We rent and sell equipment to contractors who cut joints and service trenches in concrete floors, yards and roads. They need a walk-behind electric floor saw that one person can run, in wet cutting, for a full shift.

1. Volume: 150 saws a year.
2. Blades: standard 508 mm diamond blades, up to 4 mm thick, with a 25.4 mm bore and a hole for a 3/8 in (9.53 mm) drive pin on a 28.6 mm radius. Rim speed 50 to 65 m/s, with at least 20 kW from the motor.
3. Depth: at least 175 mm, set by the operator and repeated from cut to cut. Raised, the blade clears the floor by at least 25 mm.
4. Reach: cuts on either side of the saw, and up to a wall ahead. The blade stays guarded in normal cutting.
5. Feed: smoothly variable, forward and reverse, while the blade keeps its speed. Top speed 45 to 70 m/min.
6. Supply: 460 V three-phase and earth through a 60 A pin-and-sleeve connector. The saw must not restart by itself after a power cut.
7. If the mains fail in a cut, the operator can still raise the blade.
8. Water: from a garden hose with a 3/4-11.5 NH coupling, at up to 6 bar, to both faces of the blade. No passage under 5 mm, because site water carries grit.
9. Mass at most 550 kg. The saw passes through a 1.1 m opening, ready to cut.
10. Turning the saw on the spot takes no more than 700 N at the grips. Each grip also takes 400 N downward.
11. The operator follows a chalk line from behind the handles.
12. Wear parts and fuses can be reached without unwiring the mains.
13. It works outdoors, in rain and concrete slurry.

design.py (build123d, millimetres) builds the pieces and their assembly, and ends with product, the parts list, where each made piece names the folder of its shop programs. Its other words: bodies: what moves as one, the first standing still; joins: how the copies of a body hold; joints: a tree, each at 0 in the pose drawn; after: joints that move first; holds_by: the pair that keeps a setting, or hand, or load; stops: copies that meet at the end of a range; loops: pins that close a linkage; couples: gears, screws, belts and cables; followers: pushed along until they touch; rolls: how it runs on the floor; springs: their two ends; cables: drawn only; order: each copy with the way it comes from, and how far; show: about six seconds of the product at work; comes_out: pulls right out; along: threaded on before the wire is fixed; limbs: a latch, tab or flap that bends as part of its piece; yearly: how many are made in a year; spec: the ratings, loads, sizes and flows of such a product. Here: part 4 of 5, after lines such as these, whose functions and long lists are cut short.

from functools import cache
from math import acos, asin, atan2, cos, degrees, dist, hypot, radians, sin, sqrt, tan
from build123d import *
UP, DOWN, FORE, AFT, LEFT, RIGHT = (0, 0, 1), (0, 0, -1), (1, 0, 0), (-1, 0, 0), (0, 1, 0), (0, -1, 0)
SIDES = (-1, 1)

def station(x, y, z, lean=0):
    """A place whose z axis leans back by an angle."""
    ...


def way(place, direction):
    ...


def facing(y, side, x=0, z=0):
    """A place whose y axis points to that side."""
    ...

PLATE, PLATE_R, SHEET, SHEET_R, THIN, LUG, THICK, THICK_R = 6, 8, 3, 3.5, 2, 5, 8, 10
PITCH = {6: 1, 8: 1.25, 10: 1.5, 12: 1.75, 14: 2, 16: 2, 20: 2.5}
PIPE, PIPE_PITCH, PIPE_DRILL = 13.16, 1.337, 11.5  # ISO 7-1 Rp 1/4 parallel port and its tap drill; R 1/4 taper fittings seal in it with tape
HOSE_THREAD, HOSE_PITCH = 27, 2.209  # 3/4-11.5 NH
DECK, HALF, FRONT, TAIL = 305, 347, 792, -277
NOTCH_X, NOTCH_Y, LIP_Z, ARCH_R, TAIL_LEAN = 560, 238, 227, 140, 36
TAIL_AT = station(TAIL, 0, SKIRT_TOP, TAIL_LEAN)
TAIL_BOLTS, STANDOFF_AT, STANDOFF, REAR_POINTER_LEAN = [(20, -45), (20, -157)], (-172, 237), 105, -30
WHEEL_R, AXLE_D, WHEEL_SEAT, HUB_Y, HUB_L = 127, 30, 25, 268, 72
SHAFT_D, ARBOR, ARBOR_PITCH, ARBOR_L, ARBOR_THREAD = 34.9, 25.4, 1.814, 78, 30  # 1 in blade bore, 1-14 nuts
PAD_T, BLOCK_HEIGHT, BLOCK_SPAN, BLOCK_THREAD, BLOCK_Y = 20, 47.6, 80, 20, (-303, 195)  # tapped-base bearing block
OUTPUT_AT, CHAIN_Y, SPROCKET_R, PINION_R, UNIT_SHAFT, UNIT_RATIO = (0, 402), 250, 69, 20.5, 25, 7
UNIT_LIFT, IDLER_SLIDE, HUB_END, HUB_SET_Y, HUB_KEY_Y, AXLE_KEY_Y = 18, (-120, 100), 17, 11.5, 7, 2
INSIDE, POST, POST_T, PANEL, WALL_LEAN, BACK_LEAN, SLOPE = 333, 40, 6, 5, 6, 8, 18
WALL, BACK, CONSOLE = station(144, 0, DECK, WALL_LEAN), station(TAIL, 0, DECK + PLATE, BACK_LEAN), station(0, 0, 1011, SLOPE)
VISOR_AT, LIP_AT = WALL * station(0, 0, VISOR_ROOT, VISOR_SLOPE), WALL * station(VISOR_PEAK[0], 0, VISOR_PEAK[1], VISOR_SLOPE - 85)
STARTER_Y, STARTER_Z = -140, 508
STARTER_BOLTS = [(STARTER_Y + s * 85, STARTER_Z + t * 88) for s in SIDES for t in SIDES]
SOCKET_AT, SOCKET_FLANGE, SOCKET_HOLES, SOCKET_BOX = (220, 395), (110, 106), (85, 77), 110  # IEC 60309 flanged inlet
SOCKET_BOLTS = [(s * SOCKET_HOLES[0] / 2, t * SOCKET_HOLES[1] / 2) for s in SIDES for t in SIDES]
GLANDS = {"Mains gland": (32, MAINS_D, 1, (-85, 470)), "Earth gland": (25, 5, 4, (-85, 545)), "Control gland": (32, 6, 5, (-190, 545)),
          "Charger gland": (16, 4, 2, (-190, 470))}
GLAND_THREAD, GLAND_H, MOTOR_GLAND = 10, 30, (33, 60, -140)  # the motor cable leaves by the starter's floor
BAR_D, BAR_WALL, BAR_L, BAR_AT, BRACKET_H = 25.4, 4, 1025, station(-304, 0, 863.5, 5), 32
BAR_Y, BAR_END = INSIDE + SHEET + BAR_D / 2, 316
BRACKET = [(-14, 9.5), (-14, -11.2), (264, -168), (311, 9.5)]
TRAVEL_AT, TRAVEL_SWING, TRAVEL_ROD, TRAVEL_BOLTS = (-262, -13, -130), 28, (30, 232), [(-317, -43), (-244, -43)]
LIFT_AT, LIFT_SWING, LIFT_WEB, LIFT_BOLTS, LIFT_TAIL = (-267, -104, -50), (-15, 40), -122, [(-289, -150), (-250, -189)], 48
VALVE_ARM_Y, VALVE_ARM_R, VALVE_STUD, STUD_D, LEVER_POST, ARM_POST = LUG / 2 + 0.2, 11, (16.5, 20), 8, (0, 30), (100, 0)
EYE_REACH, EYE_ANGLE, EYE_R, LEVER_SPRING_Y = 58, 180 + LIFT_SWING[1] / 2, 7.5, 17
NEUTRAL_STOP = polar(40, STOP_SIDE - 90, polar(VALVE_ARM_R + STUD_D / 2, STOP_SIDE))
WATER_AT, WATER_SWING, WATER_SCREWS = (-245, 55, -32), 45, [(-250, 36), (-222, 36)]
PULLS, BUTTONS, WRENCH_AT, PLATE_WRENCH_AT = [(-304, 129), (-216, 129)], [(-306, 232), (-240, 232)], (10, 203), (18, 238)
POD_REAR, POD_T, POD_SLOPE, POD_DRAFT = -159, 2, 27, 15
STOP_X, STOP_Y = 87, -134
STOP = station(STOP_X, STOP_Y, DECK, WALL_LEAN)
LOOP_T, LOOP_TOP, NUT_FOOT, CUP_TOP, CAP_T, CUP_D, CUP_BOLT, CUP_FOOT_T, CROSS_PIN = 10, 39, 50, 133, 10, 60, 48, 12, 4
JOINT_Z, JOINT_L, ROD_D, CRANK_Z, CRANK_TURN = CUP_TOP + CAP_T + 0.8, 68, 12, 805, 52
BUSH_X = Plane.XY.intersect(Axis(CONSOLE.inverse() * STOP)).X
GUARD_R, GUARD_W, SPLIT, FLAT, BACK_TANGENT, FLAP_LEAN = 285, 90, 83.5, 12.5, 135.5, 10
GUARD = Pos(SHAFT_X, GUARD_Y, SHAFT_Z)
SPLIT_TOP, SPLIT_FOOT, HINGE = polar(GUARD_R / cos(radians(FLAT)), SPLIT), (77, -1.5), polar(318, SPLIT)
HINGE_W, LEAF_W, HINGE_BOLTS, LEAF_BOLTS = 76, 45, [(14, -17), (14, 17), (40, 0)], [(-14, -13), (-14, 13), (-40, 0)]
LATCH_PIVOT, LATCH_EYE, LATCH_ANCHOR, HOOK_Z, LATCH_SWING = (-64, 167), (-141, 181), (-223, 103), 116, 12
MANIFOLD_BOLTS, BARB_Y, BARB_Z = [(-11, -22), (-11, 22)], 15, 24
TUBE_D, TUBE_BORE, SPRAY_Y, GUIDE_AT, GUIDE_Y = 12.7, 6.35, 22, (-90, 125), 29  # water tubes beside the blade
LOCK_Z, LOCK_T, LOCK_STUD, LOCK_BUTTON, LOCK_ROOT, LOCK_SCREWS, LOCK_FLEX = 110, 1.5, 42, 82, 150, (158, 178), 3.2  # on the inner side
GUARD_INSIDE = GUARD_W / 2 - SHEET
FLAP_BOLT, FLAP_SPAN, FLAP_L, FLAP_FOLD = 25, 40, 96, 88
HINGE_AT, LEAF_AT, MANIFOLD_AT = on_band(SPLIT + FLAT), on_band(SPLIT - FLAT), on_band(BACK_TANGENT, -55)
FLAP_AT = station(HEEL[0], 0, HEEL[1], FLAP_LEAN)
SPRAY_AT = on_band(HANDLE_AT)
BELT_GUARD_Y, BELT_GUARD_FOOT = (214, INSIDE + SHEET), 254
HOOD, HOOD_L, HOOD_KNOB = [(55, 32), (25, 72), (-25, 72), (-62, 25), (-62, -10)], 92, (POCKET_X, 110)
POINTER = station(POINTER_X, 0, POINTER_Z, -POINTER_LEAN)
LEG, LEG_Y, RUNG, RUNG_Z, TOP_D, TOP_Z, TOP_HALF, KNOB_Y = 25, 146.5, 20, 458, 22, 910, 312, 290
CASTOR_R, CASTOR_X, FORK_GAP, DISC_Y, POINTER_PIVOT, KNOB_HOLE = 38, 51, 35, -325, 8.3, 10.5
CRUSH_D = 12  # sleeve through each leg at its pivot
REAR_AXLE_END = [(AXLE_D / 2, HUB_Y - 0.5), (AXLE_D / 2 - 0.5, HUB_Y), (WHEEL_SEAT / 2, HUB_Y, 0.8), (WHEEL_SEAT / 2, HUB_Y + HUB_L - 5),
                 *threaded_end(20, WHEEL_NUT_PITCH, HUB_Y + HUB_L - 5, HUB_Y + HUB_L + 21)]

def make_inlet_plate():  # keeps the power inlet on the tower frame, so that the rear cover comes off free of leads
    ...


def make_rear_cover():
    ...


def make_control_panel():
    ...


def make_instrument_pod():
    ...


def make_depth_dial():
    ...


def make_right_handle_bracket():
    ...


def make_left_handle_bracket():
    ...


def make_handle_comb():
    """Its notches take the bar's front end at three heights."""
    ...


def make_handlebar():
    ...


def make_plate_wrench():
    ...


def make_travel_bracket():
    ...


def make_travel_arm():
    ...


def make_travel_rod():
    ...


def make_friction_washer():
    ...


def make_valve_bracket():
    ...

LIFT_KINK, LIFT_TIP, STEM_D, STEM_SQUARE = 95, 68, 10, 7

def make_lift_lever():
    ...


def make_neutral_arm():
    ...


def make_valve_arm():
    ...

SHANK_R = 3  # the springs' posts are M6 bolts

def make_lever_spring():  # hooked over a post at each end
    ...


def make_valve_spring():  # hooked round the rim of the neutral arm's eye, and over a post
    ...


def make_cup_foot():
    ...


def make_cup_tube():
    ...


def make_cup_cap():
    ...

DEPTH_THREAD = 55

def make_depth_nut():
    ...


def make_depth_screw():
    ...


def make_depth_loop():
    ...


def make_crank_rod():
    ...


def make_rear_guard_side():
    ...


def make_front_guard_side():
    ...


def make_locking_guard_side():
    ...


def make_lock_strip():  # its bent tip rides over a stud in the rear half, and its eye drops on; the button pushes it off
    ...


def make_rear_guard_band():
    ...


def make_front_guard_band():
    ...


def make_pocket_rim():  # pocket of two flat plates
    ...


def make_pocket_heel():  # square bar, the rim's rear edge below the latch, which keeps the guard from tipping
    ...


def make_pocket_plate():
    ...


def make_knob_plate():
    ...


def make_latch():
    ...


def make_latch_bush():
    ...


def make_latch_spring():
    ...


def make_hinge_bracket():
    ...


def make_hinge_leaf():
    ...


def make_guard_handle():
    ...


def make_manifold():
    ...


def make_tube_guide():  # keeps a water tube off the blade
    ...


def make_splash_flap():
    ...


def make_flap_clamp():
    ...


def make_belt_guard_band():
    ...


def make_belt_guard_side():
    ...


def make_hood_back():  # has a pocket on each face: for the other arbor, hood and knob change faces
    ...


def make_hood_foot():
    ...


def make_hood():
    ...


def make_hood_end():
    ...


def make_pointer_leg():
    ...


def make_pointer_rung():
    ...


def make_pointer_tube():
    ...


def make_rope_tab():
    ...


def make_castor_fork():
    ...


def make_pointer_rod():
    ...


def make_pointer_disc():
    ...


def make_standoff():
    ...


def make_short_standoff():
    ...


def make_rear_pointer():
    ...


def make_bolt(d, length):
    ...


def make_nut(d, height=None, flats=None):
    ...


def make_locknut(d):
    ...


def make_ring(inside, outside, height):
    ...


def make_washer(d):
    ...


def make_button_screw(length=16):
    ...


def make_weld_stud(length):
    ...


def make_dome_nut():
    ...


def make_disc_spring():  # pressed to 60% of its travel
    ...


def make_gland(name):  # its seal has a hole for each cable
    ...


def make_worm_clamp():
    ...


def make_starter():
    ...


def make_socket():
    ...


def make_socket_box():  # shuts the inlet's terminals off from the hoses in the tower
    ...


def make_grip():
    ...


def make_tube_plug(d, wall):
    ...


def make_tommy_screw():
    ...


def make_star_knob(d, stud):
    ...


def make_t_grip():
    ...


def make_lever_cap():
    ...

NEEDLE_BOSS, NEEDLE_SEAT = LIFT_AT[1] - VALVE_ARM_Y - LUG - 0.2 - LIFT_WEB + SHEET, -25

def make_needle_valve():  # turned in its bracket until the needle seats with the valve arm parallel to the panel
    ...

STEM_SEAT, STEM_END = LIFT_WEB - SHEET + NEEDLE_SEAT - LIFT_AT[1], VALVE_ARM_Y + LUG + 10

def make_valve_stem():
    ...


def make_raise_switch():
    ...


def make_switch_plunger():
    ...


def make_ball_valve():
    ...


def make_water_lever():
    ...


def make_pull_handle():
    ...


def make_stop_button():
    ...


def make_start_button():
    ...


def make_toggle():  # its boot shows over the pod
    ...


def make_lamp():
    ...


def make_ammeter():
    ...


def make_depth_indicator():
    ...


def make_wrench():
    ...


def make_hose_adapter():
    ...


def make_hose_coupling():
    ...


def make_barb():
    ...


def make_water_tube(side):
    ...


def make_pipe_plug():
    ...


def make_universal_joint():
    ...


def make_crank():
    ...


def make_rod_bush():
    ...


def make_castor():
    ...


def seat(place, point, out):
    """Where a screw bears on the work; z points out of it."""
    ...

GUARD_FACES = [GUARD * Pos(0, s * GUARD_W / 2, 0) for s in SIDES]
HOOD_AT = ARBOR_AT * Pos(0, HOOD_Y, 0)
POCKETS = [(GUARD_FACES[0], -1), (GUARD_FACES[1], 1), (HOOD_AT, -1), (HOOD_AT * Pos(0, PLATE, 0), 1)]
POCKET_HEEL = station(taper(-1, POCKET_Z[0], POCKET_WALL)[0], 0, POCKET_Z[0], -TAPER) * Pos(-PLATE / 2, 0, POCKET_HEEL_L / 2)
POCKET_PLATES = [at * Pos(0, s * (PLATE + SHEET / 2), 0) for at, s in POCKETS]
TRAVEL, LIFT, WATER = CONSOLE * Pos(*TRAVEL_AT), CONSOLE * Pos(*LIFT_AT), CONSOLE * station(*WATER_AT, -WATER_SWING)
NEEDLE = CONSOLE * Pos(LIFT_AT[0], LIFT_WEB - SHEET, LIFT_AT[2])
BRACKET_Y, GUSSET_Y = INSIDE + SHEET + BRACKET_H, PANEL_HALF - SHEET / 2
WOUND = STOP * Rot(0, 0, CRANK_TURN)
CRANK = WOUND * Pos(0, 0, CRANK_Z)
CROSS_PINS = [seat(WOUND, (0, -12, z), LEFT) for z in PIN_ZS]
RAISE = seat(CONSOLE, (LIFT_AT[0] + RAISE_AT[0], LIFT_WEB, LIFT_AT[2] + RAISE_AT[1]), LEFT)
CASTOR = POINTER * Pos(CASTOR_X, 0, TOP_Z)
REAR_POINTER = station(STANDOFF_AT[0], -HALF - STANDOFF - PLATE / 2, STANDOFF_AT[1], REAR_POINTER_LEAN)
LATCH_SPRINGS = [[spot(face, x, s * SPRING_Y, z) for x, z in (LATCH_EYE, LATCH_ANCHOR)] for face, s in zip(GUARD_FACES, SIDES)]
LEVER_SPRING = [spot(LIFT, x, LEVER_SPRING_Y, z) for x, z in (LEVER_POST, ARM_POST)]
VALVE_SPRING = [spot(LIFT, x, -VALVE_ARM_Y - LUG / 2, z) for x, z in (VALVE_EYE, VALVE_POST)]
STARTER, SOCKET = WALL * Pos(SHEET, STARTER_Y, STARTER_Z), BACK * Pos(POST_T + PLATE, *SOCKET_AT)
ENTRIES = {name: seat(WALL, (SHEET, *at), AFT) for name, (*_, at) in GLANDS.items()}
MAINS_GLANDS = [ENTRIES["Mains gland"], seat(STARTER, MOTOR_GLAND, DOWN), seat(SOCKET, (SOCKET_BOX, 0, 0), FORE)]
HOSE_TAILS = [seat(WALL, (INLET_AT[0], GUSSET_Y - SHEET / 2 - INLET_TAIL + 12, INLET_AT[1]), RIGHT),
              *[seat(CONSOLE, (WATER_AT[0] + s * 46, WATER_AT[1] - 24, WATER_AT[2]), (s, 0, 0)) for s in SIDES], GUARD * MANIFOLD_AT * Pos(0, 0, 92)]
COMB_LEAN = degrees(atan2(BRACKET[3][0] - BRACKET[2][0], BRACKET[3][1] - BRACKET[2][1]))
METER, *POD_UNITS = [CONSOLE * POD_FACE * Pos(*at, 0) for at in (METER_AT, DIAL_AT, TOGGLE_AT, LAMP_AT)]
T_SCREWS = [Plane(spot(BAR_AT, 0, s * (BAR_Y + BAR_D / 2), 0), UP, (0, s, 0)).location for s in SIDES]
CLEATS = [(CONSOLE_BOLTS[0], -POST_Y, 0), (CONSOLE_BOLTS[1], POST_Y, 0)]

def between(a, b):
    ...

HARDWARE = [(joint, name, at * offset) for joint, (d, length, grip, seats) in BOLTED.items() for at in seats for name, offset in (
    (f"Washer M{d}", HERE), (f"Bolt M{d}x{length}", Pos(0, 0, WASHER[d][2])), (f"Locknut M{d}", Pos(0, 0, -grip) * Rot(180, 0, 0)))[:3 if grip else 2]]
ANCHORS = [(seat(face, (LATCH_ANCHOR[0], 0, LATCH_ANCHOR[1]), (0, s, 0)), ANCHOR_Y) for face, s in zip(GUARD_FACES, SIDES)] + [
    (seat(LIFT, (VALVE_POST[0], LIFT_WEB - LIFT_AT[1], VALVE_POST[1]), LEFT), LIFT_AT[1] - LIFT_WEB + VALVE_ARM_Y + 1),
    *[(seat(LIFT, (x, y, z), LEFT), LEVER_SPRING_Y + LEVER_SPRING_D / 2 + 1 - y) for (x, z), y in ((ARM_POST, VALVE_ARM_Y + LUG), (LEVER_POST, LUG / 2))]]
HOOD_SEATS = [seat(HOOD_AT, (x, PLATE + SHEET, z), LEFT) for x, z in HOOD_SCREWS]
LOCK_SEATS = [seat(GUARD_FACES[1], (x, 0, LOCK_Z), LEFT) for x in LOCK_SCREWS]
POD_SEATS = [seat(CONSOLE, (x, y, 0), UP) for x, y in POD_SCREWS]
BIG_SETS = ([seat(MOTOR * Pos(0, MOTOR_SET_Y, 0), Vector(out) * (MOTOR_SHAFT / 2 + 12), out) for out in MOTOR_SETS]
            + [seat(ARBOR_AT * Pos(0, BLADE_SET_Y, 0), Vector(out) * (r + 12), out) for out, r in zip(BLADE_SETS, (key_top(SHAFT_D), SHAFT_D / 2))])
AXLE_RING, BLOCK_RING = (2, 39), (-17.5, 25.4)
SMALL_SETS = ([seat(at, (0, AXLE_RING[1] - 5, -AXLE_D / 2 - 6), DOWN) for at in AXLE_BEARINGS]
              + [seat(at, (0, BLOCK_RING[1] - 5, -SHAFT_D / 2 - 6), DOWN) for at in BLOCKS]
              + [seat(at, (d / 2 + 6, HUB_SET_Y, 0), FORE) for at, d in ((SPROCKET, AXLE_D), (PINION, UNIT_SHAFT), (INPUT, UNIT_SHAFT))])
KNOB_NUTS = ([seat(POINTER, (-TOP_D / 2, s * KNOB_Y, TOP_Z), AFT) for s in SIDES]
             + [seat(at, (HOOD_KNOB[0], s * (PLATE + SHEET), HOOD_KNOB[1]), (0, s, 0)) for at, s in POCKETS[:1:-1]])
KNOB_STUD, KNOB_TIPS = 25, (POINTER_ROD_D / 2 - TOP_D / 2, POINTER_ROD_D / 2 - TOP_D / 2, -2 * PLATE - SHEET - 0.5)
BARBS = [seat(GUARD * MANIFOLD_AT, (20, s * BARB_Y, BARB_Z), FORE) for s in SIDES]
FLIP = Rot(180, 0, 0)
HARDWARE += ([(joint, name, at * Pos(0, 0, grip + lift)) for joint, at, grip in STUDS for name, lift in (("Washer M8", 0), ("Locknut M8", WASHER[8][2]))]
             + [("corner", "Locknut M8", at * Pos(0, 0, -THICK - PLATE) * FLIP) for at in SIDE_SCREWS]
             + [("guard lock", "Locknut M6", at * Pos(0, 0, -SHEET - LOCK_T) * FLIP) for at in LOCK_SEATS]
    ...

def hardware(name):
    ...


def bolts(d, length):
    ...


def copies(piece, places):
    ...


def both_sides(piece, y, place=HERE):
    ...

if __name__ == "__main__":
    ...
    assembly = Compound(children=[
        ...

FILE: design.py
        STARTER * make_starter(),  # Starter-1
        *copies(make_gland("Mains gland"), MAINS_GLANDS),  # Mains gland
        ENTRIES["Earth gland"] * make_gland("Earth gland"),  # Earth gland-1
        ENTRIES["Control gland"] * make_gland("Control gland"),  # Control gland-1
        ENTRIES["Charger gland"] * make_gland("Charger gland"),  # Charger gland-1
        BACK * make_rear_cover(),  # Rear cover-1
        SOCKET * make_inlet_plate(),  # Inlet plate-1
        SOCKET * Pos(-PLATE, 0, 0) * make_socket(),  # Power inlet-1
        SOCKET * make_socket_box(),  # Inlet box-1
        BAR_AT * Pos(0, -BRACKET_Y, 0) * Rot(90, 0, 0) * make_right_handle_bracket(),  # Right handle bracket-1
        BAR_AT * Pos(0, BRACKET_Y, 0) * Rot(90, 0, 0) * make_left_handle_bracket(),  # Left handle bracket-1
        *copies(make_handle_comb(), [BAR_AT * station(BRACKET[3][0] - 8, s * (INSIDE + SHEET), 0, -COMB_LEAN) * Plane((0, 0, 0), (0, s, 0), (s, 0, 0)).location for s in SIDES]),  # Handle comb
        *both_sides(make_handlebar(), BAR_Y, BAR_AT * Pos(BAR_END, 0, 0)),  # Handlebar
        *copies(make_grip(), [seat(BAR_AT, (BAR_END - BAR_L, s * BAR_Y, 0), FORE) for s in SIDES]),  # Grip
        *copies(make_tube_plug(BAR_D, BAR_WALL), [seat(BAR_AT, (BAR_END, s * BAR_Y, 0), FORE) for s in SIDES]),  # Bar plug

        *copies(make_nut(12, 10, 19), [seat(BAR_AT, (0, s * BRACKET_Y, 0), (0, s, 0)) for s in SIDES]),  # Handle weld nut
        *copies(make_tommy_screw(), T_SCREWS),  # Tommy screw
        CONSOLE * make_control_panel(),  # Control panel-1
        *copies(make_star_knob(8, 16), [CONSOLE * Pos(*at) for at in CLEATS]),  # Cleat knob
        CONSOLE * make_instrument_pod(),  # Instrument pod-1
        *copies(make_button_screw(), POD_SEATS + [seat(CONSOLE, (x, y, 0), UP) for x, y in WATER_SCREWS] + LOCK_SEATS),  # Button screw
        POD_UNITS[0] * make_depth_dial(),  # Depth dial-1
        POD_UNITS[0] * Pos(0, 0, 1) * make_depth_indicator(),  # Depth indicator-1
        POD_UNITS[1] * make_toggle(),  # Charge switch-1
        POD_UNITS[2] * make_lamp(),  # Charge lamp-1
        METER * make_ammeter(),  # Ammeter-1
        METER * Pos(0, 0, -POD_T) * FLIP * make_ring(48, 58, 6),  # Ammeter ring-1
        CONSOLE * Pos(*BUTTONS[0], 0) * make_stop_button(),  # Stop button-1
        CONSOLE * Pos(*BUTTONS[1], 0) * make_start_button(),  # Start button-1
        *copies(make_ring(22, 30, 6), [CONSOLE * Pos(x, y, -PANEL) * FLIP for x, y in BUTTONS]),  # Button ring
        *copies(make_pull_handle(), [CONSOLE * Pos(x, y, 0) for x, y in PULLS]),  # Pull handle
        *copies(make_nut(12, 6), [at * Pos(0, 0, -POD_T) * FLIP for at in POD_UNITS] + [CONSOLE * Pos(x, y, -PANEL) * FLIP for x, y in PULLS]),  # Panel nut
        RAISE * make_raise_switch(),  # Raise switch-1
        RAISE * make_switch_plunger(),  # Switch plunger-1
        *copies(make_nut(12, 6), [RAISE, RAISE * Pos(0, 0, -SHEET) * FLIP]),  # Switch nut
        CONSOLE * Pos(*WRENCH_AT, 0) * make_wrench(),  # Wrench-1
        CONSOLE * Pos(*PLATE_WRENCH_AT, 0) * make_plate_wrench(),  # Plate wrench-1
        CONSOLE * make_travel_bracket(),  # Travel bracket-1
        TRAVEL * make_travel_arm(),  # Travel arm-1
        TRAVEL * make_travel_rod(),  # Travel rod-1
        TRAVEL * Pos(0, 0, TRAVEL_ROD[1] - 5) * make_t_grip(),  # Travel grip-1
        TRAVEL * Pos(0, 0, TRAVEL_ROD[1] - 24) * FLIP * make_nut(10, 5),  # Grip nut-1
        TRAVEL * Pos(0, -(PLATE + SHEET) / 2, 0) * make_friction_washer(),  # Friction washer-1
        seat(TRAVEL, (0, PLATE / 2, 0), LEFT) * make_disc_spring(),  # Disc spring-1
        CONSOLE * make_valve_bracket(),  # Valve bracket-1
        NEEDLE * make_needle_valve(),  # Needle valve-1
        seat(CONSOLE, (LIFT_AT[0], LIFT_WEB, LIFT_AT[2]), LEFT) * make_nut(16, 8),  # Valve nut-1
        LIFT * make_valve_stem(),  # Valve stem-1
        LIFT * make_lift_lever(),  # Lift lever-1
        LIFT * station(0, 0, LIFT_KINK, -SLOPE) * Pos(0, 0, LIFT_TIP) * make_lever_cap(),  # Lever cap-1
        between(*LEVER_SPRING) * Pos(0, 0, SHANK_R) * make_lever_spring(),  # Lever spring-1
        LIFT * Pos(0, VALVE_ARM_Y, 0) * make_valve_arm(),  # Valve arm-1
        LIFT * Pos(0, -VALVE_ARM_Y, 0) * make_neutral_arm(),  # Neutral arm-1
        seat(LIFT, (NEUTRAL_STOP[0], LIFT_WEB - LIFT_AT[1], NEUTRAL_STOP[1]), LEFT) * make_weld_stud(14),  # Neutral stop-1
        seat(LIFT, (VALVE_STUD[0], -VALVE_ARM_Y, VALVE_STUD[1]), LEFT) * make_weld_stud(10),  # Valve stud-1
        between(*VALVE_SPRING) * Pos(0, 0, EYE_R) * make_valve_spring(),  # Valve spring-1
        CONSOLE * make_ball_valve(),  # Water valve-1
        WATER * make_water_lever(),  # Water lever-1
        Pos(STOP_X, STOP_Y, DECK) * make_cup_foot(),  # Cup foot-1
        STOP * make_cup_tube(),  # Cup tube-1
        STOP * Pos(0, 0, CUP_TOP) * make_cup_cap(),  # Cup cap-1
        STOP * Pos(0, 0, CUP_TOP - 3) * make_ring(20.2, 36, 3),  # Thrust washer-1
        WOUND * make_depth_nut(),  # Depth nut-1
        STOP * make_depth_screw(),  # Depth screw-1
        STOP * make_depth_loop(),  # Depth loop-1
        WOUND * Pos(0, 0, JOINT_Z) * make_universal_joint(),  # Universal joint-1
        WOUND * make_crank_rod(),  # Crank rod-1
        *copies(make_ring(2.4, CROSS_PIN + 0.04, 24), CROSS_PINS),  # Spring pin
        CONSOLE * Pos(BUSH_X, STOP_Y, 0) * make_rod_bush(),  # Rod bush-1
        CONSOLE * Pos(BUSH_X, STOP_Y, -PANEL) * FLIP * make_ring(20, 28, 5),  # Bush ring-1
        CRANK * make_crank(),  # Crank-1
        *both_sides(make_rear_guard_side(), (GUARD_W - SHEET) / 2, GUARD),  # Rear guard side
        GUARD * make_rear_guard_band(),  # Rear guard band-1
        GUARD_FACES[0] * Pos(0, SHEET / 2, 0) * make_front_guard_side(),  # Front guard side-1
        GUARD_FACES[1] * Pos(0, -SHEET / 2, 0) * make_locking_guard_side(),  # Locking guard side-1
        GUARD * make_lock_strip(),  # Lock strip-1
        seat(GUARD, (LOCK_STUD, GUARD_INSIDE, LOCK_Z), RIGHT) * make_weld_stud(5),  # Lock stud-1
        seat(GUARD, (LOCK_BUTTON, GUARD_INSIDE, LOCK_Z), LEFT) * make_dome_nut(),  # Lock button-1
        seat(GUARD, (LOCK_BUTTON, GUARD_INSIDE - LOCK_T, LOCK_Z), RIGHT) * make_button_screw(8),  # Lock button screw-1
        GUARD * make_front_guard_band(),  # Front guard band-1
        GUARD * make_guard_handle(),  # Guard handle-1
        *copies(make_pocket_rim(), [at * Pos(0, s * PLATE / 2, 0) for at, s in POCKETS]),  # Pocket rim
        *copies(make_pocket_heel(), [at * Pos(0, s * PLATE / 2, 0) * POCKET_HEEL for at, s in POCKETS]),  # Pocket heel
        *copies(make_pocket_plate(), POCKET_PLATES[:2]),  # Pocket plate
        *copies(make_knob_plate(), POCKET_PLATES[2:]),  # Knob plate
        *both_sides(make_latch(), GUARD_W / 2 + 1.2 + SHEET / 2, GUARD),  # Latch
        *copies(make_latch_bush(), [face * facing(0, s, *LATCH_PIVOT) for face, s in zip(GUARD_FACES, SIDES)]),  # Latch bush
        *copies(make_latch_spring(), [between(*ends) for ends in LATCH_SPRINGS]),  # Latch spring
        *copies(make_bolt(6, 25), [at * Pos(0, 0, out) for at, out in ANCHORS[:2]]),  # Spring post
        *copies(make_bolt(6, 35), [at * Pos(0, 0, out) for at, out in ANCHORS[2:]]),  # Lever post
        *copies(make_nut(6, 3.2), [at for at, _ in ANCHORS]),  # Post nut
        GUARD * HINGE_AT * make_hinge_bracket(),  # Hinge bracket-1
        GUARD * LEAF_AT * make_hinge_leaf(),  # Hinge leaf-1
        *copies(make_ring(10.3, 22, 12), [seat(GUARD, (HINGE[0], s * (LEAF_W / 2 + 0.25), HINGE[1]), (0, s, 0)) for s in SIDES]),  # Hinge spacer
        GUARD * MANIFOLD_AT * make_manifold(),  # Manifold-1
        GUARD * MANIFOLD_AT * Pos(0, 0, 40) * make_hose_adapter(),  # Hose adapter-1

        GUARD * MANIFOLD_AT * Pos(0, 0, 60) * make_hose_coupling(),  # Hose coupling-1
        *copies(make_barb(), BARBS),  # Barb
        GUARD * make_water_tube(-1),  # Outer water tube-1
        GUARD * make_water_tube(1),  # Inner water tube-1
        *copies(make_ring(TUBE_D - 0.4, TUBE_D + 1.2, 7), [at * Pos(0, 0, 14) for at in BARBS]),  # Hose clamp
        *copies(make_worm_clamp(), HOSE_TAILS),  # Worm clamp
        *copies(make_tube_guide(), [GUARD * facing(0, s, *GUIDE_AT) for s in SIDES]),  # Tube guide

        seat(GUARD * MANIFOLD_AT, (0, 30, BARB_Z), LEFT) * make_pipe_plug(),  # Manifold plug-1
        GUARD * FLAP_AT * make_splash_flap(),  # Splash flap-1
        GUARD * FLAP_AT * Pos(-SHEET, 0, FLAP_BOLT) * make_flap_clamp(),  # Flap clamp-1
        Pos(0, BELT_GUARD_Y[1], 0) * make_belt_guard_band(),  # Belt guard band-1
        Pos(0, BELT_GUARD_Y[1] + THIN / 2, 0) * make_belt_guard_side(),  # Belt guard side-1
        HOOD_AT * Pos(0, PLATE / 2, 0) * make_hood_back(),  # Hood back-1
        HOOD_AT * Pos(0, PLATE + SHEET / 2, 0) * make_hood_foot(),  # Hood foot-1
        HOOD_AT * Pos(0, SHEET + PLATE, 0) * make_hood(),  # Hood-1
        HOOD_AT * Pos(0, 1.5 * SHEET + PLATE + HOOD_L, 0) * make_hood_end(),  # Hood end-1
        *copies(make_button_screw(8), HOOD_SEATS),  # Hood screw
        *both_sides(make_pointer_leg(), LEG_Y, POINTER),  # Pointer leg
        POINTER * Pos(0, 0, RUNG_Z) * make_pointer_rung(),  # Pointer rung-1
        POINTER * Pos(0, 0, TOP_Z) * make_pointer_tube(),  # Pointer tube-1
        seat(POINTER, (0, TOP_HALF, TOP_Z), LEFT) * make_tube_plug(TOP_D, THIN),  # Tube plug-1
        *both_sides(make_rope_tab(), LEG_Y + (LEG + THICK) / 2, POINTER * Pos(0, 0, RUNG_Z)),  # Rope tab
        *copies(make_ring(POINTER_PIVOT, CRUSH_D, LEG), [seat(POINTER, (0, s * (LEG_Y - LEG / 2), 0), (0, s, 0)) for s in SIDES]),  # Crush sleeve
        *both_sides(make_castor_fork(), (FORK_GAP + SHEET) / 2, POINTER * Pos(0, 0, TOP_Z)),  # Castor fork
        CASTOR * make_castor(),  # Castor-1
        seat(CASTOR, (0, -FORK_GAP / 2, 0), LEFT) * make_ring(10.2, 14, FORK_GAP),  # Castor bush-1
        POINTER * Pos(0, DISC_Y, TOP_Z) * make_pointer_rod(),  # Pointer rod-1
        POINTER * facing(DISC_Y, -1, 0, TOP_Z) * make_pointer_disc(),  # Pointer disc-1
        *copies(make_nut(10, 8, 17), KNOB_NUTS),  # Knob weld nut
        *copies(make_star_knob(10, KNOB_STUD), [at * Pos(0, 0, tip + KNOB_STUD) for at, tip in zip(KNOB_NUTS, KNOB_TIPS)]),  # Clamp knob
        *copies(make_washer(8), [seat(POINTER, (0, s * (LEG_Y - LEG / 2), 0), (0, -s, 0)) for s in SIDES]),  # Nylon washer
        facing(-HALF, -1, *STANDOFF_AT) * Rot(0, 30, 0) * make_standoff(),  # Standoff-1
        facing(HALF, 1, *STANDOFF_AT) * Rot(0, 30, 0) * make_short_standoff(),  # Short standoff-1
        REAR_POINTER * make_rear_pointer(),  # Rear pointer-1
        *copies(make_washer(6), hardware("Washer M6")),  # Washer M6
        *copies(make_washer(8), hardware("Washer M8")),  # Washer M8
        *copies(make_washer(10), hardware("Washer M10")),  # Washer M10
        *copies(make_washer(12), hardware("Washer M12")),  # Washer M12
        *copies(make_washer(14), hardware("Washer M14")),  # Washer M14
        *copies(make_locknut(6), hardware("Locknut M6")),  # Locknut M6
        *copies(make_locknut(8), hardware("Locknut M8")),  # Locknut M8
        *copies(make_locknut(10), hardware("Locknut M10")),  # Locknut M10
        *copies(make_locknut(12), hardware("Locknut M12")),  # Locknut M12
        *copies(make_nut(8), hardware("Nut M8")),  # Nut M8
        *copies(make_nut(12), hardware("Nut M12")),  # Nut M12
        *bolts(6, 16),  # Bolt M6x16
        *bolts(6, 20),  # Bolt M6x20
        *bolts(6, 25),  # Bolt M6x25
        *bolts(8, 16),  # Bolt M8x16
        *bolts(8, 20),  # Bolt M8x20
        *bolts(8, 25),  # Bolt M8x25
        *bolts(8, 45),  # Bolt M8x45
        *bolts(8, 60),  # Bolt M8x60
        *bolts(10, 30),  # Bolt M10x30
        *bolts(10, 60),  # Bolt M10x60
        *bolts(10, 100),  # Bolt M10x100
        *bolts(12, 25),  # Bolt M12x25
        *bolts(12, 35),  # Bolt M12x35
        *bolts(12, 40),  # Bolt M12x40
        *bolts(12, 50),  # Bolt M12x50
        *bolts(12, 140),  # Bolt M12x140
        *bolts(14, 30),  # Bolt M14x30
        *bolts(14, 45),  # Bolt M14x45
    ])


# Bill of materials

STEEL, STRONG, TURNING = "mild steel S235", "structural steel S355", "free-cutting steel 11SMnPb30"
FRAME_PAINT, PAINT, ZINC, BLACK, RUBBER = "#9aa0a6 paint", "#e4e6e8 paint", "zinc steel", "black plastic", "black rubber"


def made(material, finish, *names):
    return {name: {"folder": name.lower().replace(" ", "_"), "material": material, "finish": finish} for name in names}


def bought(what, finish=ZINC, material="steel", threads=(), **more):
    return {"bought": what, "finish": finish, "material": material, **({"threads": list(threads)} if threads else {}), **more}


def thread(d, start, end, male=False, pitch=None):
    return {"male": male, "d": d, "pitch": pitch or PITCH[d], "from": start, "to": end}


def upright(d, start, end, male=False, pitch=None):
    return [thread(d, (0, 0, start), (0, 0, end), male, pitch)]


def gland_thread(d, start, direction):
    return thread(d, start, tuple(Vector(start) + Vector(direction) * GLAND_THREAD), pitch=1.5)


def hub_thread(shaft):
    return [thread(6, (shaft / 2 + 7, HUB_SET_Y, 0), (shaft / 2, HUB_SET_Y, 0))]


def ring_thread(shaft, ring):
    return [thread(6, (0, ring[1] - 5, -shaft / 2 - 7), (0, ring[1] - 5, -shaft / 2))]


MOTOR_UNIT = "induction motor 22.4 kW 460 V three-phase 1760 rpm, frame 286T"
DRIVE_UNIT = "hydrostatic transmission with 7:1 reduction, bypass, brake, cable bracket and neutral start switch 125 V 5 A"
RAM_UNIT = "single-acting hydraulic cylinder, bore 50, rod 25, stroke 50"
FLANGE_UNIT, BLOCK_UNIT = "flange bearing unit UCFL206", "tapped-base pillow block bearing UCPA207-22"
SWITCH_UNIT = "sealed ball-plunger switch M12, 12 V 5 A, normally open"
NEEDLE_UNIT, BALL_UNIT = "angle needle valve 3/8, panel mount", "ball valve 1/2 with mounting pad and lever"
REAR_WHEEL_UNIT, FRONT_WHEEL_UNIT = "solid-tyred keyed wheel 10 x 3 in", "solid-tyred wheel 6 x 2 in with sealed ball bearings, bore 20"
IDLER_UNIT = "V-belt idler 70 with ball bearing"

PIECES = {
    **made(STEEL, FRAME_PAINT, "Deck", "Hanger", "Cross beam", "Deck rib", "Stop pad", "Barrel lug", "Bearing pad", "Guard rail", "Outer tab", "Inner tab",
           "Tension bracket", "Pointer lug", "Frame corner", "Belt protector", "Tail plate", "Cover plate", "Axle arm", "Cross tube", "Pin lug", "Foot bar",
           "Top bar", "Right front post", "Left front post", "Right rear post", "Left rear post", "Cup foot", "Cup tube", "Cup cap", "Cable trough"),
    **made(STEEL, PAINT, "Tower side", "Front panel", "Gusset", "Plain gusset", "Lip strap", "Rear cover", "Control panel", "Right handle bracket",
           "Left handle bracket", "Handle comb", "Rear guard side", "Rear guard band", "Front guard side", "Locking guard side", "Front guard band",
           "Guard handle", "Pocket rim", "Pocket plate", "Tube guide", "Belt guard band", "Belt guard side", "Hood back", "Hood", "Hood end", "Pointer leg",
           "Pointer rung", "Pointer tube", "Rope tab", "Castor fork", "Pocket heel", "Knob plate", "Hood foot"),
    **made(STEEL, ZINC, "Idler bracket", "Battery tray", "Battery strap", "Inlet bracket", "Travel bracket", "Travel arm", "Valve bracket",
           "Lift lever", "Crank rod", "Latch", "Hinge bracket", "Flap clamp", "Pointer rod", "Rear pointer", "Valve arm", "Neutral arm"),
    **made("wear steel 450 HB", ZINC, "Plate wrench"),
    **made(STRONG, FRAME_PAINT, "Front axle", "Tongue"),
    **made(STRONG, ZINC, "Depth screw", "Depth loop", "Handlebar", "Travel rod"),
    **made("steel C45", ZINC, "Rear axle", "Blade shaft", "Inner flange", "Outer flange", "Clevis pin"),
    **made(TURNING, ZINC, "Depth nut", "Standoff", "Short standoff", "Latch bush", "Pointer disc"),
    **made("cast iron", "blackened steel", "Motor pulley", "Blade pulley"),
    **made("cast iron", FRAME_PAINT, "Motor mount"),
    **made("phosphor bronze", "bronze", "Pivot sleeve"),
    **made("aluminium 6061-T6", "aluminium", "Manifold", "Hinge leaf"),
    **made("aluminium 5052-H32", "aluminium", "Depth dial"),
    **made("stainless steel 304", "stainless steel", "Latch spring", "Lever spring", "Valve spring"),
    **made("stainless spring steel 301", "stainless steel", "Lock strip"),
    **made("acetal (POM)", "white plastic", "Friction washer"),
    **made("ASA", "#c8ccd0 plastic", "Instrument pod"),
    **made("rubber EPDM", RUBBER, "Splash flap"),
    **made(STEEL, FRAME_PAINT, "Inlet plate"),
    **{name: {"bought": {"Bolt": "ISO4017", "Washer": "ISO7089", "Locknut": "ISO10511", "Nut": "ISO4032"}[name.split()[0]] + " " + name.split()[1],
              "finish": ZINC} for _, name, _ in HARDWARE},
    "Bolt M10x100": bought("hexagon bolt with plain shank, ISO 4014 M10 x 100", threads=upright(10, -74, -100, True)),
    "Bolt M8x45": bought("hexagon bolt with plain shank, ISO 4014 M8 x 45", threads=upright(8, -23, -45, True)),
    "Nylon washer": {"bought": "NYLON M8"},
    **{name: {"bought": what, "finish": ZINC} for name, what in {
        "Corner screw": "ISO10642 M8x14", "Long corner screw": "ISO10642 M8x25", "Wheel nut": "ISO4032 M20x1.5", "Pin clip": "DIN6799 12",
        "Pulley set screw": "ISO4026 M8x12", "Set screw": "ISO4026 M6x6", "Button screw": "ISO7380 M6x16", "Panel nut": "ISO4035 M12",
        "Switch nut": "ISO4035 M12", "Grip nut": "ISO4035 M10", "Valve nut": "ISO4035 M16", "Spring post": "ISO4017 M6x25",
        "Lever post": "ISO4017 M6x35", "Post nut": "ISO4035 M6", "Lock button": "DIN1587 M6", "Lock button screw": "ISO7380 M6x8",
        "Hood screw": "ISO7380 M6x8"}.items()},
    "Weld stud": bought("weld stud ISO 13918 M8 x 20", "steel", threads=upright(8, 0, 20, True)),
    "Lock stud": bought("plain weld stud ISO 13918 8 x 5", PAINT),
    "Valve stud": bought("plain weld stud ISO 13918 8 x 10"),
    "Neutral stop": bought("plain weld stud ISO 13918 8 x 14"),
    "Spring pin": bought("spring pin ISO 8752 4 x 24", "blackened steel", "spring steel"),
    "Disc spring": bought("disc spring DIN 2093 28 x 10.2 x 1.25", "blackened steel", "spring steel"),
    "Crush sleeve": bought("steel spacer 8 x 12 x 25", PAINT),
    **{name: bought(f"cable gland M{d}x1.5 IP68, seal for {count} x {cable} mm", BLACK, "PA6", upright(d, 0, -GLAND_THREAD, True, 1.5))
       for name, (d, cable, count, _) in GLANDS.items()},
    "Motor": bought(MOTOR_UNIT, "#c4c8cc paint", grams=170000),
    "Motor shaft": bought(MOTOR_UNIT, "steel", grams=10000),
    "Motor key": bought("parallel key 1/2 x 1/2 x 3-1/4 in", "steel"),
    "Arbor key": bought("parallel key 3/8 x 3/8 x 1-1/8 in, round ends", "steel"),
    "Short key": bought("parallel key DIN 6885 A 8x7x18", "steel"),
    "Sprocket key": bought("parallel key DIN 6885 A 8x7x28", "steel"),
    "Long key": bought("parallel key DIN 6885 A 8x7x56", "steel"),
    "Drive pin": bought("grooved pin 3/8 x 1-1/4 in", "steel"),
    "Left hand nut": bought("hex nut 1-14 UNS left hand", threads=upright(ARBOR, 0, 22, pitch=ARBOR_PITCH)),
    "Right hand nut": bought("hex nut 1-14 UNS", threads=upright(ARBOR, 0, 22, pitch=ARBOR_PITCH)),
    "Blade belt": bought("V-belt 3VX450", RUBBER, "rubber"),
    "Travel belt": bought("V-belt 3VX600", RUBBER, "rubber"),
    "Chain": bought("roller chain ANSI 40, 68 links, with connecting link", "blackened steel", grams=550),
    "Small sprocket": bought("sprocket ANSI 40, 12 teeth, finished bore", "steel", threads=hub_thread(UNIT_SHAFT)),
    "Axle sprocket": bought("sprocket ANSI 40, 36 teeth, finished bore", "steel", threads=hub_thread(AXLE_D)),
    "Input pulley": bought("V-pulley 3V 110, finished bore", "steel", threads=hub_thread(UNIT_SHAFT)),
    "Idler": bought(IDLER_UNIT),
    "Idler sleeve": bought(IDLER_UNIT),
    "Transmission": bought(DRIVE_UNIT, "aluminium", "aluminium", grams=12000),
    **{name: bought(DRIVE_UNIT, "steel") for name in ("Input shaft", "Output shaft", "Swash arm", "Neutral switch")},
    "Axle bearing": bought(FLANGE_UNIT, FRAME_PAINT, "cast iron"),
    "Axle bearing ring": bought(FLANGE_UNIT, "steel", threads=ring_thread(AXLE_D, AXLE_RING)),
    "Bearing block": bought(BLOCK_UNIT, FRAME_PAINT, "cast iron",
                            [thread(14, (s * BLOCK_SPAN / 2, 0, BLOCK_HEIGHT), (s * BLOCK_SPAN / 2, 0, BLOCK_HEIGHT - BLOCK_THREAD)) for s in SIDES]),
    "Block ring": bought(BLOCK_UNIT, "steel", threads=ring_thread(SHAFT_D, BLOCK_RING)),
    "Rear wheel": bought(REAR_WHEEL_UNIT, PAINT, "cast iron", grams=6000),
    "Rear tyre": bought(REAR_WHEEL_UNIT, "#3a3a3a rubber", "rubber"),
    "Front wheel": bought(FRONT_WHEEL_UNIT, PAINT, "cast iron"),
    "Front tyre": bought(FRONT_WHEEL_UNIT, "#3a3a3a rubber", "rubber"),
    "Lift cylinder": bought(RAM_UNIT, "black paint"),
    "Cylinder rod": bought(RAM_UNIT, "chrome"),
    "Lift pump": bought("hydraulic power pack 12 V 800 W 200 bar with check valve, relief valve and solenoid", "black paint", grams=9000),
    "Battery": bought("sealed lead battery 12 V 24 Ah", BLACK, "ABS", grams=8000),
    "Battery pad": bought("self-adhesive foam strip 30 x 6", "black rubber", "foam"),
    "Battery fuse": bought("clamp-on battery terminal with fuses 100 A and 10 A, and cover", "red plastic", "PA6", grams=120),
    "Raise switch": bought(SWITCH_UNIT, "brass", "brass", upright(12, 10, -15, True)),
    "Switch plunger": bought(SWITCH_UNIT, "steel"),
    "Starter": bought("enclosed motor starter 460 V 30 hp with overload relay, fuses, current coil, 120 V control transformer and charger", PAINT,
                      threads=[thread(6, (0, y - STARTER_Y, z - STARTER_Z), (14, y - STARTER_Y, z - STARTER_Z)) for y, z in STARTER_BOLTS]
                      + [gland_thread(d, (0, y - STARTER_Y, z - STARTER_Z), FORE) for d, _, _, (y, z) in GLANDS.values()]
                      + [gland_thread(32, MOTOR_GLAND, UP)], grams=11000),
    "Power inlet": bought("pin and sleeve inlet 480 V 60 A, 3 poles and earth", "red plastic", "PA6", grams=600),
    "Inlet box": bought("back box IP67 for a flanged 60 A inlet, with gasket and brass inserts", "#c8ccd0 plastic", "PA6-GF30 V0",
                        [thread(6, (0, y, z), (16, y, z)) for y, z in SOCKET_BOLTS] + [gland_thread(32, (SOCKET_BOX, 0, 0), AFT)], grams=450),
    "Stop button": bought("mushroom stop button 22 mm", "red plastic", "PA6", upright(22, 0, -20, True, 1.5)),
    "Start button": bought("push button 22 mm", "green plastic", "PA6", upright(22, 0, -20, True, 1.5)),
    "Button ring": bought("ring nut M22x1.5", threads=upright(22, 0, 6, pitch=1.5)),
    "Ammeter": bought("panel ammeter 0 to 5 A", BLACK, "PC", upright(48, 0, -20, True, 1.5)),
    "Ammeter ring": bought("ring nut M48x1.5", BLACK, "PA6", upright(48, 0, 6, pitch=1.5)),
    "Charge switch": bought("toggle switch 125 V 20 A with boot", BLACK, "PA6", upright(12, 0, -15, True)),
    "Charge lamp": bought("amber panel lamp 120 V 1 W", "orange plastic", "PC", upright(12, 0, -15, True)),
    "Depth indicator": bought("cable-driven indicator with zeroing knob", BLACK, "PA6", upright(12, 0, -15, True)),
    "Pull handle": bought("T-handle control cable head", BLACK, threads=upright(12, 0, -25, True), grams=150),
    "Needle valve": bought(NEEDLE_UNIT, "brass", "brass", [thread(16, (0, 0, 0), (0, NEEDLE_BOSS, 0), True), thread(STEM_D, (0, -15, 0), (0, 0, 0), pitch=1)]),
    "Valve stem": bought(NEEDLE_UNIT, "steel", threads=[thread(6, (0, VALVE_ARM_Y + LUG, 0), (0, STEM_END, 0), True),
                                                         thread(STEM_D, (0, STEM_SEAT + 8, 0), (0, STEM_SEAT + 22, 0), True, 1)]),
    "Water valve": bought(BALL_UNIT, "brass", "brass", [thread(6, (x, y, -PANEL), (x, y, -PANEL - 14)) for x, y in WATER_SCREWS]),
    "Water lever": bought(BALL_UNIT, "stainless steel", "stainless steel 304"),
    "Water inlet": bought("bulkhead hose swivel 3/4-11.5 NH with hose tail", "brass", "brass", upright(HOSE_THREAD, 0, -20, True, 1.814)),
    "Inlet nut": bought("bulkhead nut 3/4 NPSM", "brass", "brass", upright(HOSE_THREAD, 0, 13, pitch=1.814)),
    "Hose adapter": bought("adapter 3/4-11.5 NH x R 1/4", "brass", "brass",
                           upright(PIPE, 1, -9, True, PIPE_PITCH) + upright(HOSE_THREAD, 8, 20, True, HOSE_PITCH)),
    "Hose coupling": bought("hose coupling 3/4-11.5 NH with washer", "brass", "brass", upright(HOSE_THREAD, -10, 0, pitch=HOSE_PITCH)),
    "Barb": bought("hose barb 1/4 x R 1/4", "brass", "brass", upright(PIPE, 1, -9, True, PIPE_PITCH)),
    "Manifold plug": bought("socket pipe plug R 1/4", "brass", "brass", upright(PIPE, 3, -8, True, PIPE_PITCH)),
    **{f"{side} water tube": bought("water hose 1/4 x 1/2 in", "#d8dcd8 rubber", "rubber EPDM") for side in ("Outer", "Inner")},
    "Hose clamp": bought("ear clamp 13", "stainless steel", "stainless steel 304"),
    "Worm clamp": bought("worm-drive hose clamp 10-16", "stainless steel", "stainless steel 304"),
    "Universal joint": bought("universal joint 25 x 12 bore, with pin holes", "blackened steel"),
    "Crank": bought("crank handle 100 with revolving grip and pin hole", ZINC, "aluminium"),
    "Thrust washer": bought("bronze thrust washer 20 x 36 x 3", "bronze", "bronze"),
    "Rod bush": bought("self-aligning panel bush 12", BLACK, "PA6", upright(20, 0, -12, True, 1)),
    "Bush ring": bought("ring nut M20x1", BLACK, "PA6", upright(20, 0, 5, pitch=1)),
    "Grip": bought("handlebar grip 1 in", "#3a3a3a rubber", "rubber"),
    "Bar plug": bought("ribbed tube plug 1 in", BLACK, "TPE"),
    "Tube plug": bought("ribbed tube plug 22", BLACK, "TPE"),
    "Deck grommet": bought("grommet 32 x 24", RUBBER, "rubber EPDM"),
    "Oval grommet": bought("oval grommet 63 x 32", RUBBER, "rubber EPDM"),
    "Hose grommet": bought("grommet 22 x 16", RUBBER, "rubber EPDM"),
    "Travel grip": bought("T-grip M10", "#505458 plastic", "PA6", upright(10, -19, 8)),
    "Lever cap": bought("vinyl cap 1 x 3/16 in", "#505458 plastic", "TPE"),
    "Tommy screw": bought("tommy screw M12", threads=upright(12, 0, 30, True)),
    "Handle weld nut": bought("weld nut DIN 929 M12", PAINT, threads=upright(12, 0, 10)),
    "Knob weld nut": bought("weld nut DIN 929 M10", PAINT, threads=upright(10, 0, 8)),
    "Post weld nut": bought("weld nut DIN 929 M8", FRAME_PAINT, threads=upright(8, 0, 6.5)),
    "Corner weld nut": bought("weld nut DIN 929 M10", FRAME_PAINT, threads=upright(10, 0, 8)),
    "Clamp knob": bought("star knob M10 x 25", "#505458 plastic", "steel", upright(10, 0, -KNOB_STUD, True), grams=45),
    "Cleat knob": bought("star knob M8 x 16", "#505458 plastic", "steel", upright(8, 0, -16, True), grams=25),
    "Wrench": bought("open-end wrench 1-1/2 in", "chrome"),
    "Fairlead": bought("rope fairlead 12", "#505458 plastic", "PA6"),
    "Castor": bought("wheel 3 x 1-1/4 in", "#c8ccd0 plastic", "PA6"),
    "Castor bush": bought("spanner bushing 10 x 14 x 35"),
    "Hinge spacer": bought("spacer 10 x 22 x 12"),
}

for name, threads in {
    "Rear axle": [thread(20, (0, s * (REAR_AXLE_END[-1][1] - 22), 0), (0, s * REAR_AXLE_END[-1][1], 0), True, 1.5) for s in SIDES],
    "Depth nut": upright(20, NUT_FOOT, NUT_FOOT + DEPTH_THREAD + 5), "Depth screw": upright(20, NUT_FOOT + 4, NUT_FOOT + DEPTH_THREAD, True),
}.items():
    PIECES[name]["threads"] = threads


# Order of assembly

def named(piece, *numbers):
    return [f"{piece}-{n}" for n in numbers or (1,)]


def fasteners(*joints):
    """The washers, bolts and locknuts of these joints: (copy, place)."""
    count, found = {}, []
    for joint, name, at in HARDWARE:
        count[name] = count.get(name, 0) + 1
        if joint in joints:
            found.append((f"{name}-{count[name]}", at))
    return found


def put(what, start=UP, travel=60):
    return [{"put": what.split(", ") if isinstance(what, str) else what, "from": start, "travel": travel}]


def drop(piece, places, travel=30, first=1):
    """Each copy goes in along the z axis of its place."""
    return [step for n, at in enumerate(places, first) for step in put(named(piece, n), way(at, UP), travel)]

def along(what, *moves):
    """A way in of several straight moves, given from the piece's place outward."""
    return [{"put": what.split(", "), "path": list(moves)}]


def bolt_up(*joints, reach_in=None):
    """Each fastener goes in along its axis. Under the deck it is brought up from below; reach_in is the way to the nuts in a closed room."""
    steps = []
    for copy, at in fasteners(*joints):
        travel, (x, y, z) = int(copy.rpartition("-")[0].partition("x")[2] or (26 if "M12" in copy else 20)) + 1, at.position
        if reach_in and ("Locknut" in copy or "side studs" in joints):
            steps += along(copy, *reach_in(Vector(way(at, UP)), x, y, z))
        elif z < DECK and abs(y) < HALF - 1 and x < NOTCH_X and not {"axle bearings", "front wheels"} & set(joints):
            steps += along(copy, [travel * v for v in way(at, UP)], (60 if x > -220 else 160, 0, -180))
        else:
            steps += put([copy], way(at, UP), travel)
    return steps


def from_the_side(axis, x, y, z):
    return tuple(axis * (POST + 5)), (0, y / 3, 0)


def from_the_back(axis, x, y, z):
    return tuple(axis * (POST + 5)), *[(-60 - x, 0, 800 - z)] * (x > 0), (-450, 0, 0)


def from_above(axis, x, y, z):
    return tuple(axis * 30), (0, 0, 200)


def past_the_valve(axis, x, y, z):
    return tuple(axis * 14), (0, -120, 0)


def from_under_the_guard(axis, x, y, z):
    return tuple(axis * 25), (0, 0, -220)


def group(name, steps, start=UP, travel=100):
    return [{"group": name, "steps": steps}, *put(["@" + name], start, travel)]


def either_side(*pieces, travel=60):
    return [step for piece in pieces for n, s in enumerate(SIDES, 1) for step in put(named(piece, n), (0, s, 0), travel)]


def unit(*pieces, travel=60):
    return [step for n, s in enumerate(SIDES, 1) for step in put([f"{piece}-{n}" for piece in pieces], (0, s, 0), travel)]


def set_screws(*numbers):
    return [step for n in numbers for step in drop("Set screw", [SMALL_SETS[n - 1]], 10, n)]


def wound(*what):
    return [{"put": [copy], "in_place": "wound"} for copy in what]


def spring_post(screw, n, out):
    return group(f"spring post {n}", put(screw) + put(f"Post nut-{n}", [-v for v in out]), out, 40)


def tower_frame(n, hand):
    left = put("Post weld nut-1, Post weld nut-2", RIGHT) + put("Inlet plate-1", way(BACK, FORE)) + put("Weld stud-3", way(BACK, FORE))
    return group(f"{hand} tower frame", put(named("Foot bar", n)) + put(f"{hand} front post-1, {hand} rear post-1") + put(named("Top bar", n))
                 + left * (hand == "Left"))


def tower_side(n, hand, s):
    inward = (0, -s, 0)
    return group(f"{hand} tower side", [*put(f"{hand} handle bracket-1"), *put(f"Handle weld nut-{n}", (0, s, 0)), *put(f"Handle comb-{n}", inward),
                                        *put(f"Tower side-{n}", inward), *put(f"Weld stud-{4 + n}", inward)], (0, s, 0))


NORMAL, BENEATH, POD_UP, POD_DOWN, STOP_UP = *[way(place, d) for place in (CONSOLE, METER) for d in (UP, DOWN)], way(STOP, UP)
AXLE_FRAME = [*put("Axle arm-1"), *put("Cross tube-1, Cross tube-2", LEFT), *put("Front axle-1", LEFT, 80), *put("Axle arm-2", LEFT, 80),
              *put(named("Pin lug", 1, 2, 3, 4), (-1, 0, 1))]
REAR_GUARD = [
    *put("Rear guard band-1"), *put("Guard handle-1", way(SPRAY_AT, UP)),
    *[step for n, s in enumerate(SIDES, 1) for step in group(f"guard side {n}", put(f"Rear guard side-{n}") + put(f"Tube guide-{n}", (0, -s, 0)), (0, s, 0))],
    *put("Lock stud-1", RIGHT, 20), *either_side("Pocket rim", "Pocket heel", "Pocket plate"),
    *put("Hinge bracket-1", way(HINGE_AT, UP)), *bolt_up("hinge bracket"),
    *group("manifold", [*put("Manifold-1"), *put("Manifold plug-1", LEFT), *drop("Barb", BARBS), *drop("Hose clamp", BARBS),
                        *put("Hose adapter-1", way(MANIFOLD_AT, UP))], way(MANIFOLD_AT, UP)),
    *bolt_up("manifold"), *[{"put": [f"{side} water tube-1"], "in_place": "threaded"} for side in ("Outer", "Inner")],
    *put("Splash flap-1", way(FLAP_AT, AFT)), *put("Flap clamp-1", way(FLAP_AT, AFT)), *bolt_up("flap"),
    *spring_post("Spring post-1", 1, RIGHT), *spring_post("Spring post-2", 2, LEFT), *bolt_up("latch posts")]
FRONT_GUARD = group("front guard half", [*put("Front guard band-1"), *put("Front guard side-1", RIGHT), *put("Locking guard side-1", LEFT),
                                         *put("Hinge leaf-1", way(LEAF_AT, UP)), *bolt_up("hinge leaf")], FORE)
LOCK = [{"group": "guard lock", "steps": put("Lock strip-1") + put("Lock button screw-1", RIGHT) + put("Lock button-1", LEFT)},
        *along("@guard lock", (0, -20, 0), (0, 0, -220)), *put("Button screw-7, Button screw-8", LEFT), *bolt_up("guard lock", reach_in=from_under_the_guard)]
GUARD_LIFT = 170
ORDER = [
    *put("Deck-1"), *put("Hanger-1, Hanger-2, Bearing pad-1, Bearing pad-2", DOWN), *put("Cross beam-1", DOWN, 240),
    *put("Barrel lug-1, Barrel lug-2, Stop pad-1", DOWN, 80), *put("Deck rib-1, Deck rib-2", DOWN, 90), *put("Cable trough-1", DOWN),
    *put("Guard rail-1", RIGHT), *put("Tongue-1, Outer tab-1, Outer tab-2", RIGHT),
    *put("Inner tab-1, Tension bracket-1, Pointer lug-1, Pointer lug-2, Weld stud-1"),
    *put(named("Deck grommet", 1, 2) + named("Oval grommet", 1, 2)), *bolt_up("earth 1"),
    *tower_frame(1, "Right"), *tower_frame(2, "Left"), *bolt_up("tower feet"),
    *put("Standoff-1", RIGHT), *put("Short standoff-1", LEFT), *bolt_up("standoff"),
    *bolt_up("tension", "belt jack"), *put("Motor mount-1", AFT), *bolt_up("mount"),
    *group("depth stop", [
        *group("depth screw", put("Depth loop-1") + put("Depth screw-1", STOP_UP)), *put("Depth nut-1", STOP_UP), *put("Thrust washer-1", STOP_UP),
        *group("cup", put("Cup foot-1") + put("Cup tube-1", STOP_UP) + put("Cup cap-1", STOP_UP), STOP_UP, 380),
        *put("Universal joint-1", STOP_UP), *drop("Spring pin", CROSS_PINS[:1])], STOP_UP, 230),
    *bolt_up("cup", "stop pad"),
    *bolt_up("transmission", "chain jacks"), *put("Transmission-1, Input shaft-1, Output shaft-1, Swash arm-1, Neutral switch-1"), *put("Lift pump-1, Battery tray-1"),
    *bolt_up("transmission feet", "pump"),
    *put("Battery-1"), *group("battery strap", put("Battery strap-1") + put("Battery pad-1", DOWN, 170), UP, 170), *bolt_up("battery"), *put("Battery fuse-1"),
    *put("Short key-1, Short key-2", UP, 12), *put("Small sprocket-1, Input pulley-1", LEFT), *set_screws(6, 7),
    *group("front panel", [*put("Front panel-1"), *put("Plain gusset-1", RIGHT), *put("Gusset-1", LEFT), *put("Lip strap-1", way(LIP_AT, UP)),
                           *put("Weld stud-2", way(WALL, AFT))], way(WALL, FORE), 60),
    *bolt_up("front panel", reach_in=from_the_side), *bolt_up("earth 2"), *put("Hose grommet-1, Hose grommet-2", way(WALL, FORE), 20),
    *put("Idler bracket-1, Cover plate-1"), *bolt_up("deck plates"), *put("Idler-1, Idler sleeve-1", LEFT), *bolt_up("idler", reach_in=from_above),
    *put("Tail plate-1", way(TAIL_AT, AFT)), *bolt_up("tail"),
    *put("Lift cylinder-1, Cylinder rod-1", DOWN, 150), *along("Clevis pin-1", (0, 50, 0), (0, 0, -200)), *put("Pin clip-1", DOWN, 200),
    *group("axle frame", AXLE_FRAME, DOWN, 150), *unit("Front wheel", "Front tyre"), *bolt_up("front wheels"), *either_side("Pivot sleeve"),
    *along("Clevis pin-2", (0, 50, 0), (0, 0, -100)), *along("Clevis pin-3", (0, 50, 0), (0, 0, -100)), *put("Pin clip-2, Pin clip-3", DOWN, 100),
    *unit("Axle bearing", "Axle bearing ring"), *bolt_up("axle bearings"), *put("Rear axle-1", LEFT, 740), *set_screws(1, 2),
    *put("Sprocket key-1", UP, 12), *put("Axle sprocket-1", LEFT, 140), *set_screws(5), *put("Long key-1, Long key-2", UP, 12),
    *unit("Rear wheel", "Rear tyre", travel=110), *either_side("Wheel nut"),
    *group("blade shaft", [*put("Blade shaft-1"), *unit("Bearing block", "Block ring", travel=300), *set_screws(3, 4)], DOWN),
    *bolt_up("bearing blocks"), *put("Long key-3", UP, 12), *put("Blade pulley-1", LEFT, 210), *drop("Pulley set screw", BIG_SETS[2:], 20, 3),
    *group("starter", [*put("Starter-1"), *drop("Mains gland", MAINS_GLANDS[:2]), *put("Earth gland-1, Control gland-1, Charger gland-1", way(WALL, AFT))],
           way(WALL, FORE)),
    *bolt_up("starter"), *put("Power inlet-1", way(BACK, AFT)), *put("Inlet box-1", way(BACK, FORE)), *drop("Mains gland", MAINS_GLANDS[2:], 30, 3),
    *bolt_up("socket", "earth 3"), *put("Inlet bracket-1", RIGHT), *bolt_up("inlet"), *put("Water inlet-1", LEFT),
    *put("Inlet nut-1", RIGHT, 50), *drop("Worm clamp", HOSE_TAILS[:1]), *put("Fairlead-1", way(VISOR_AT, UP)), *bolt_up("fairlead"),
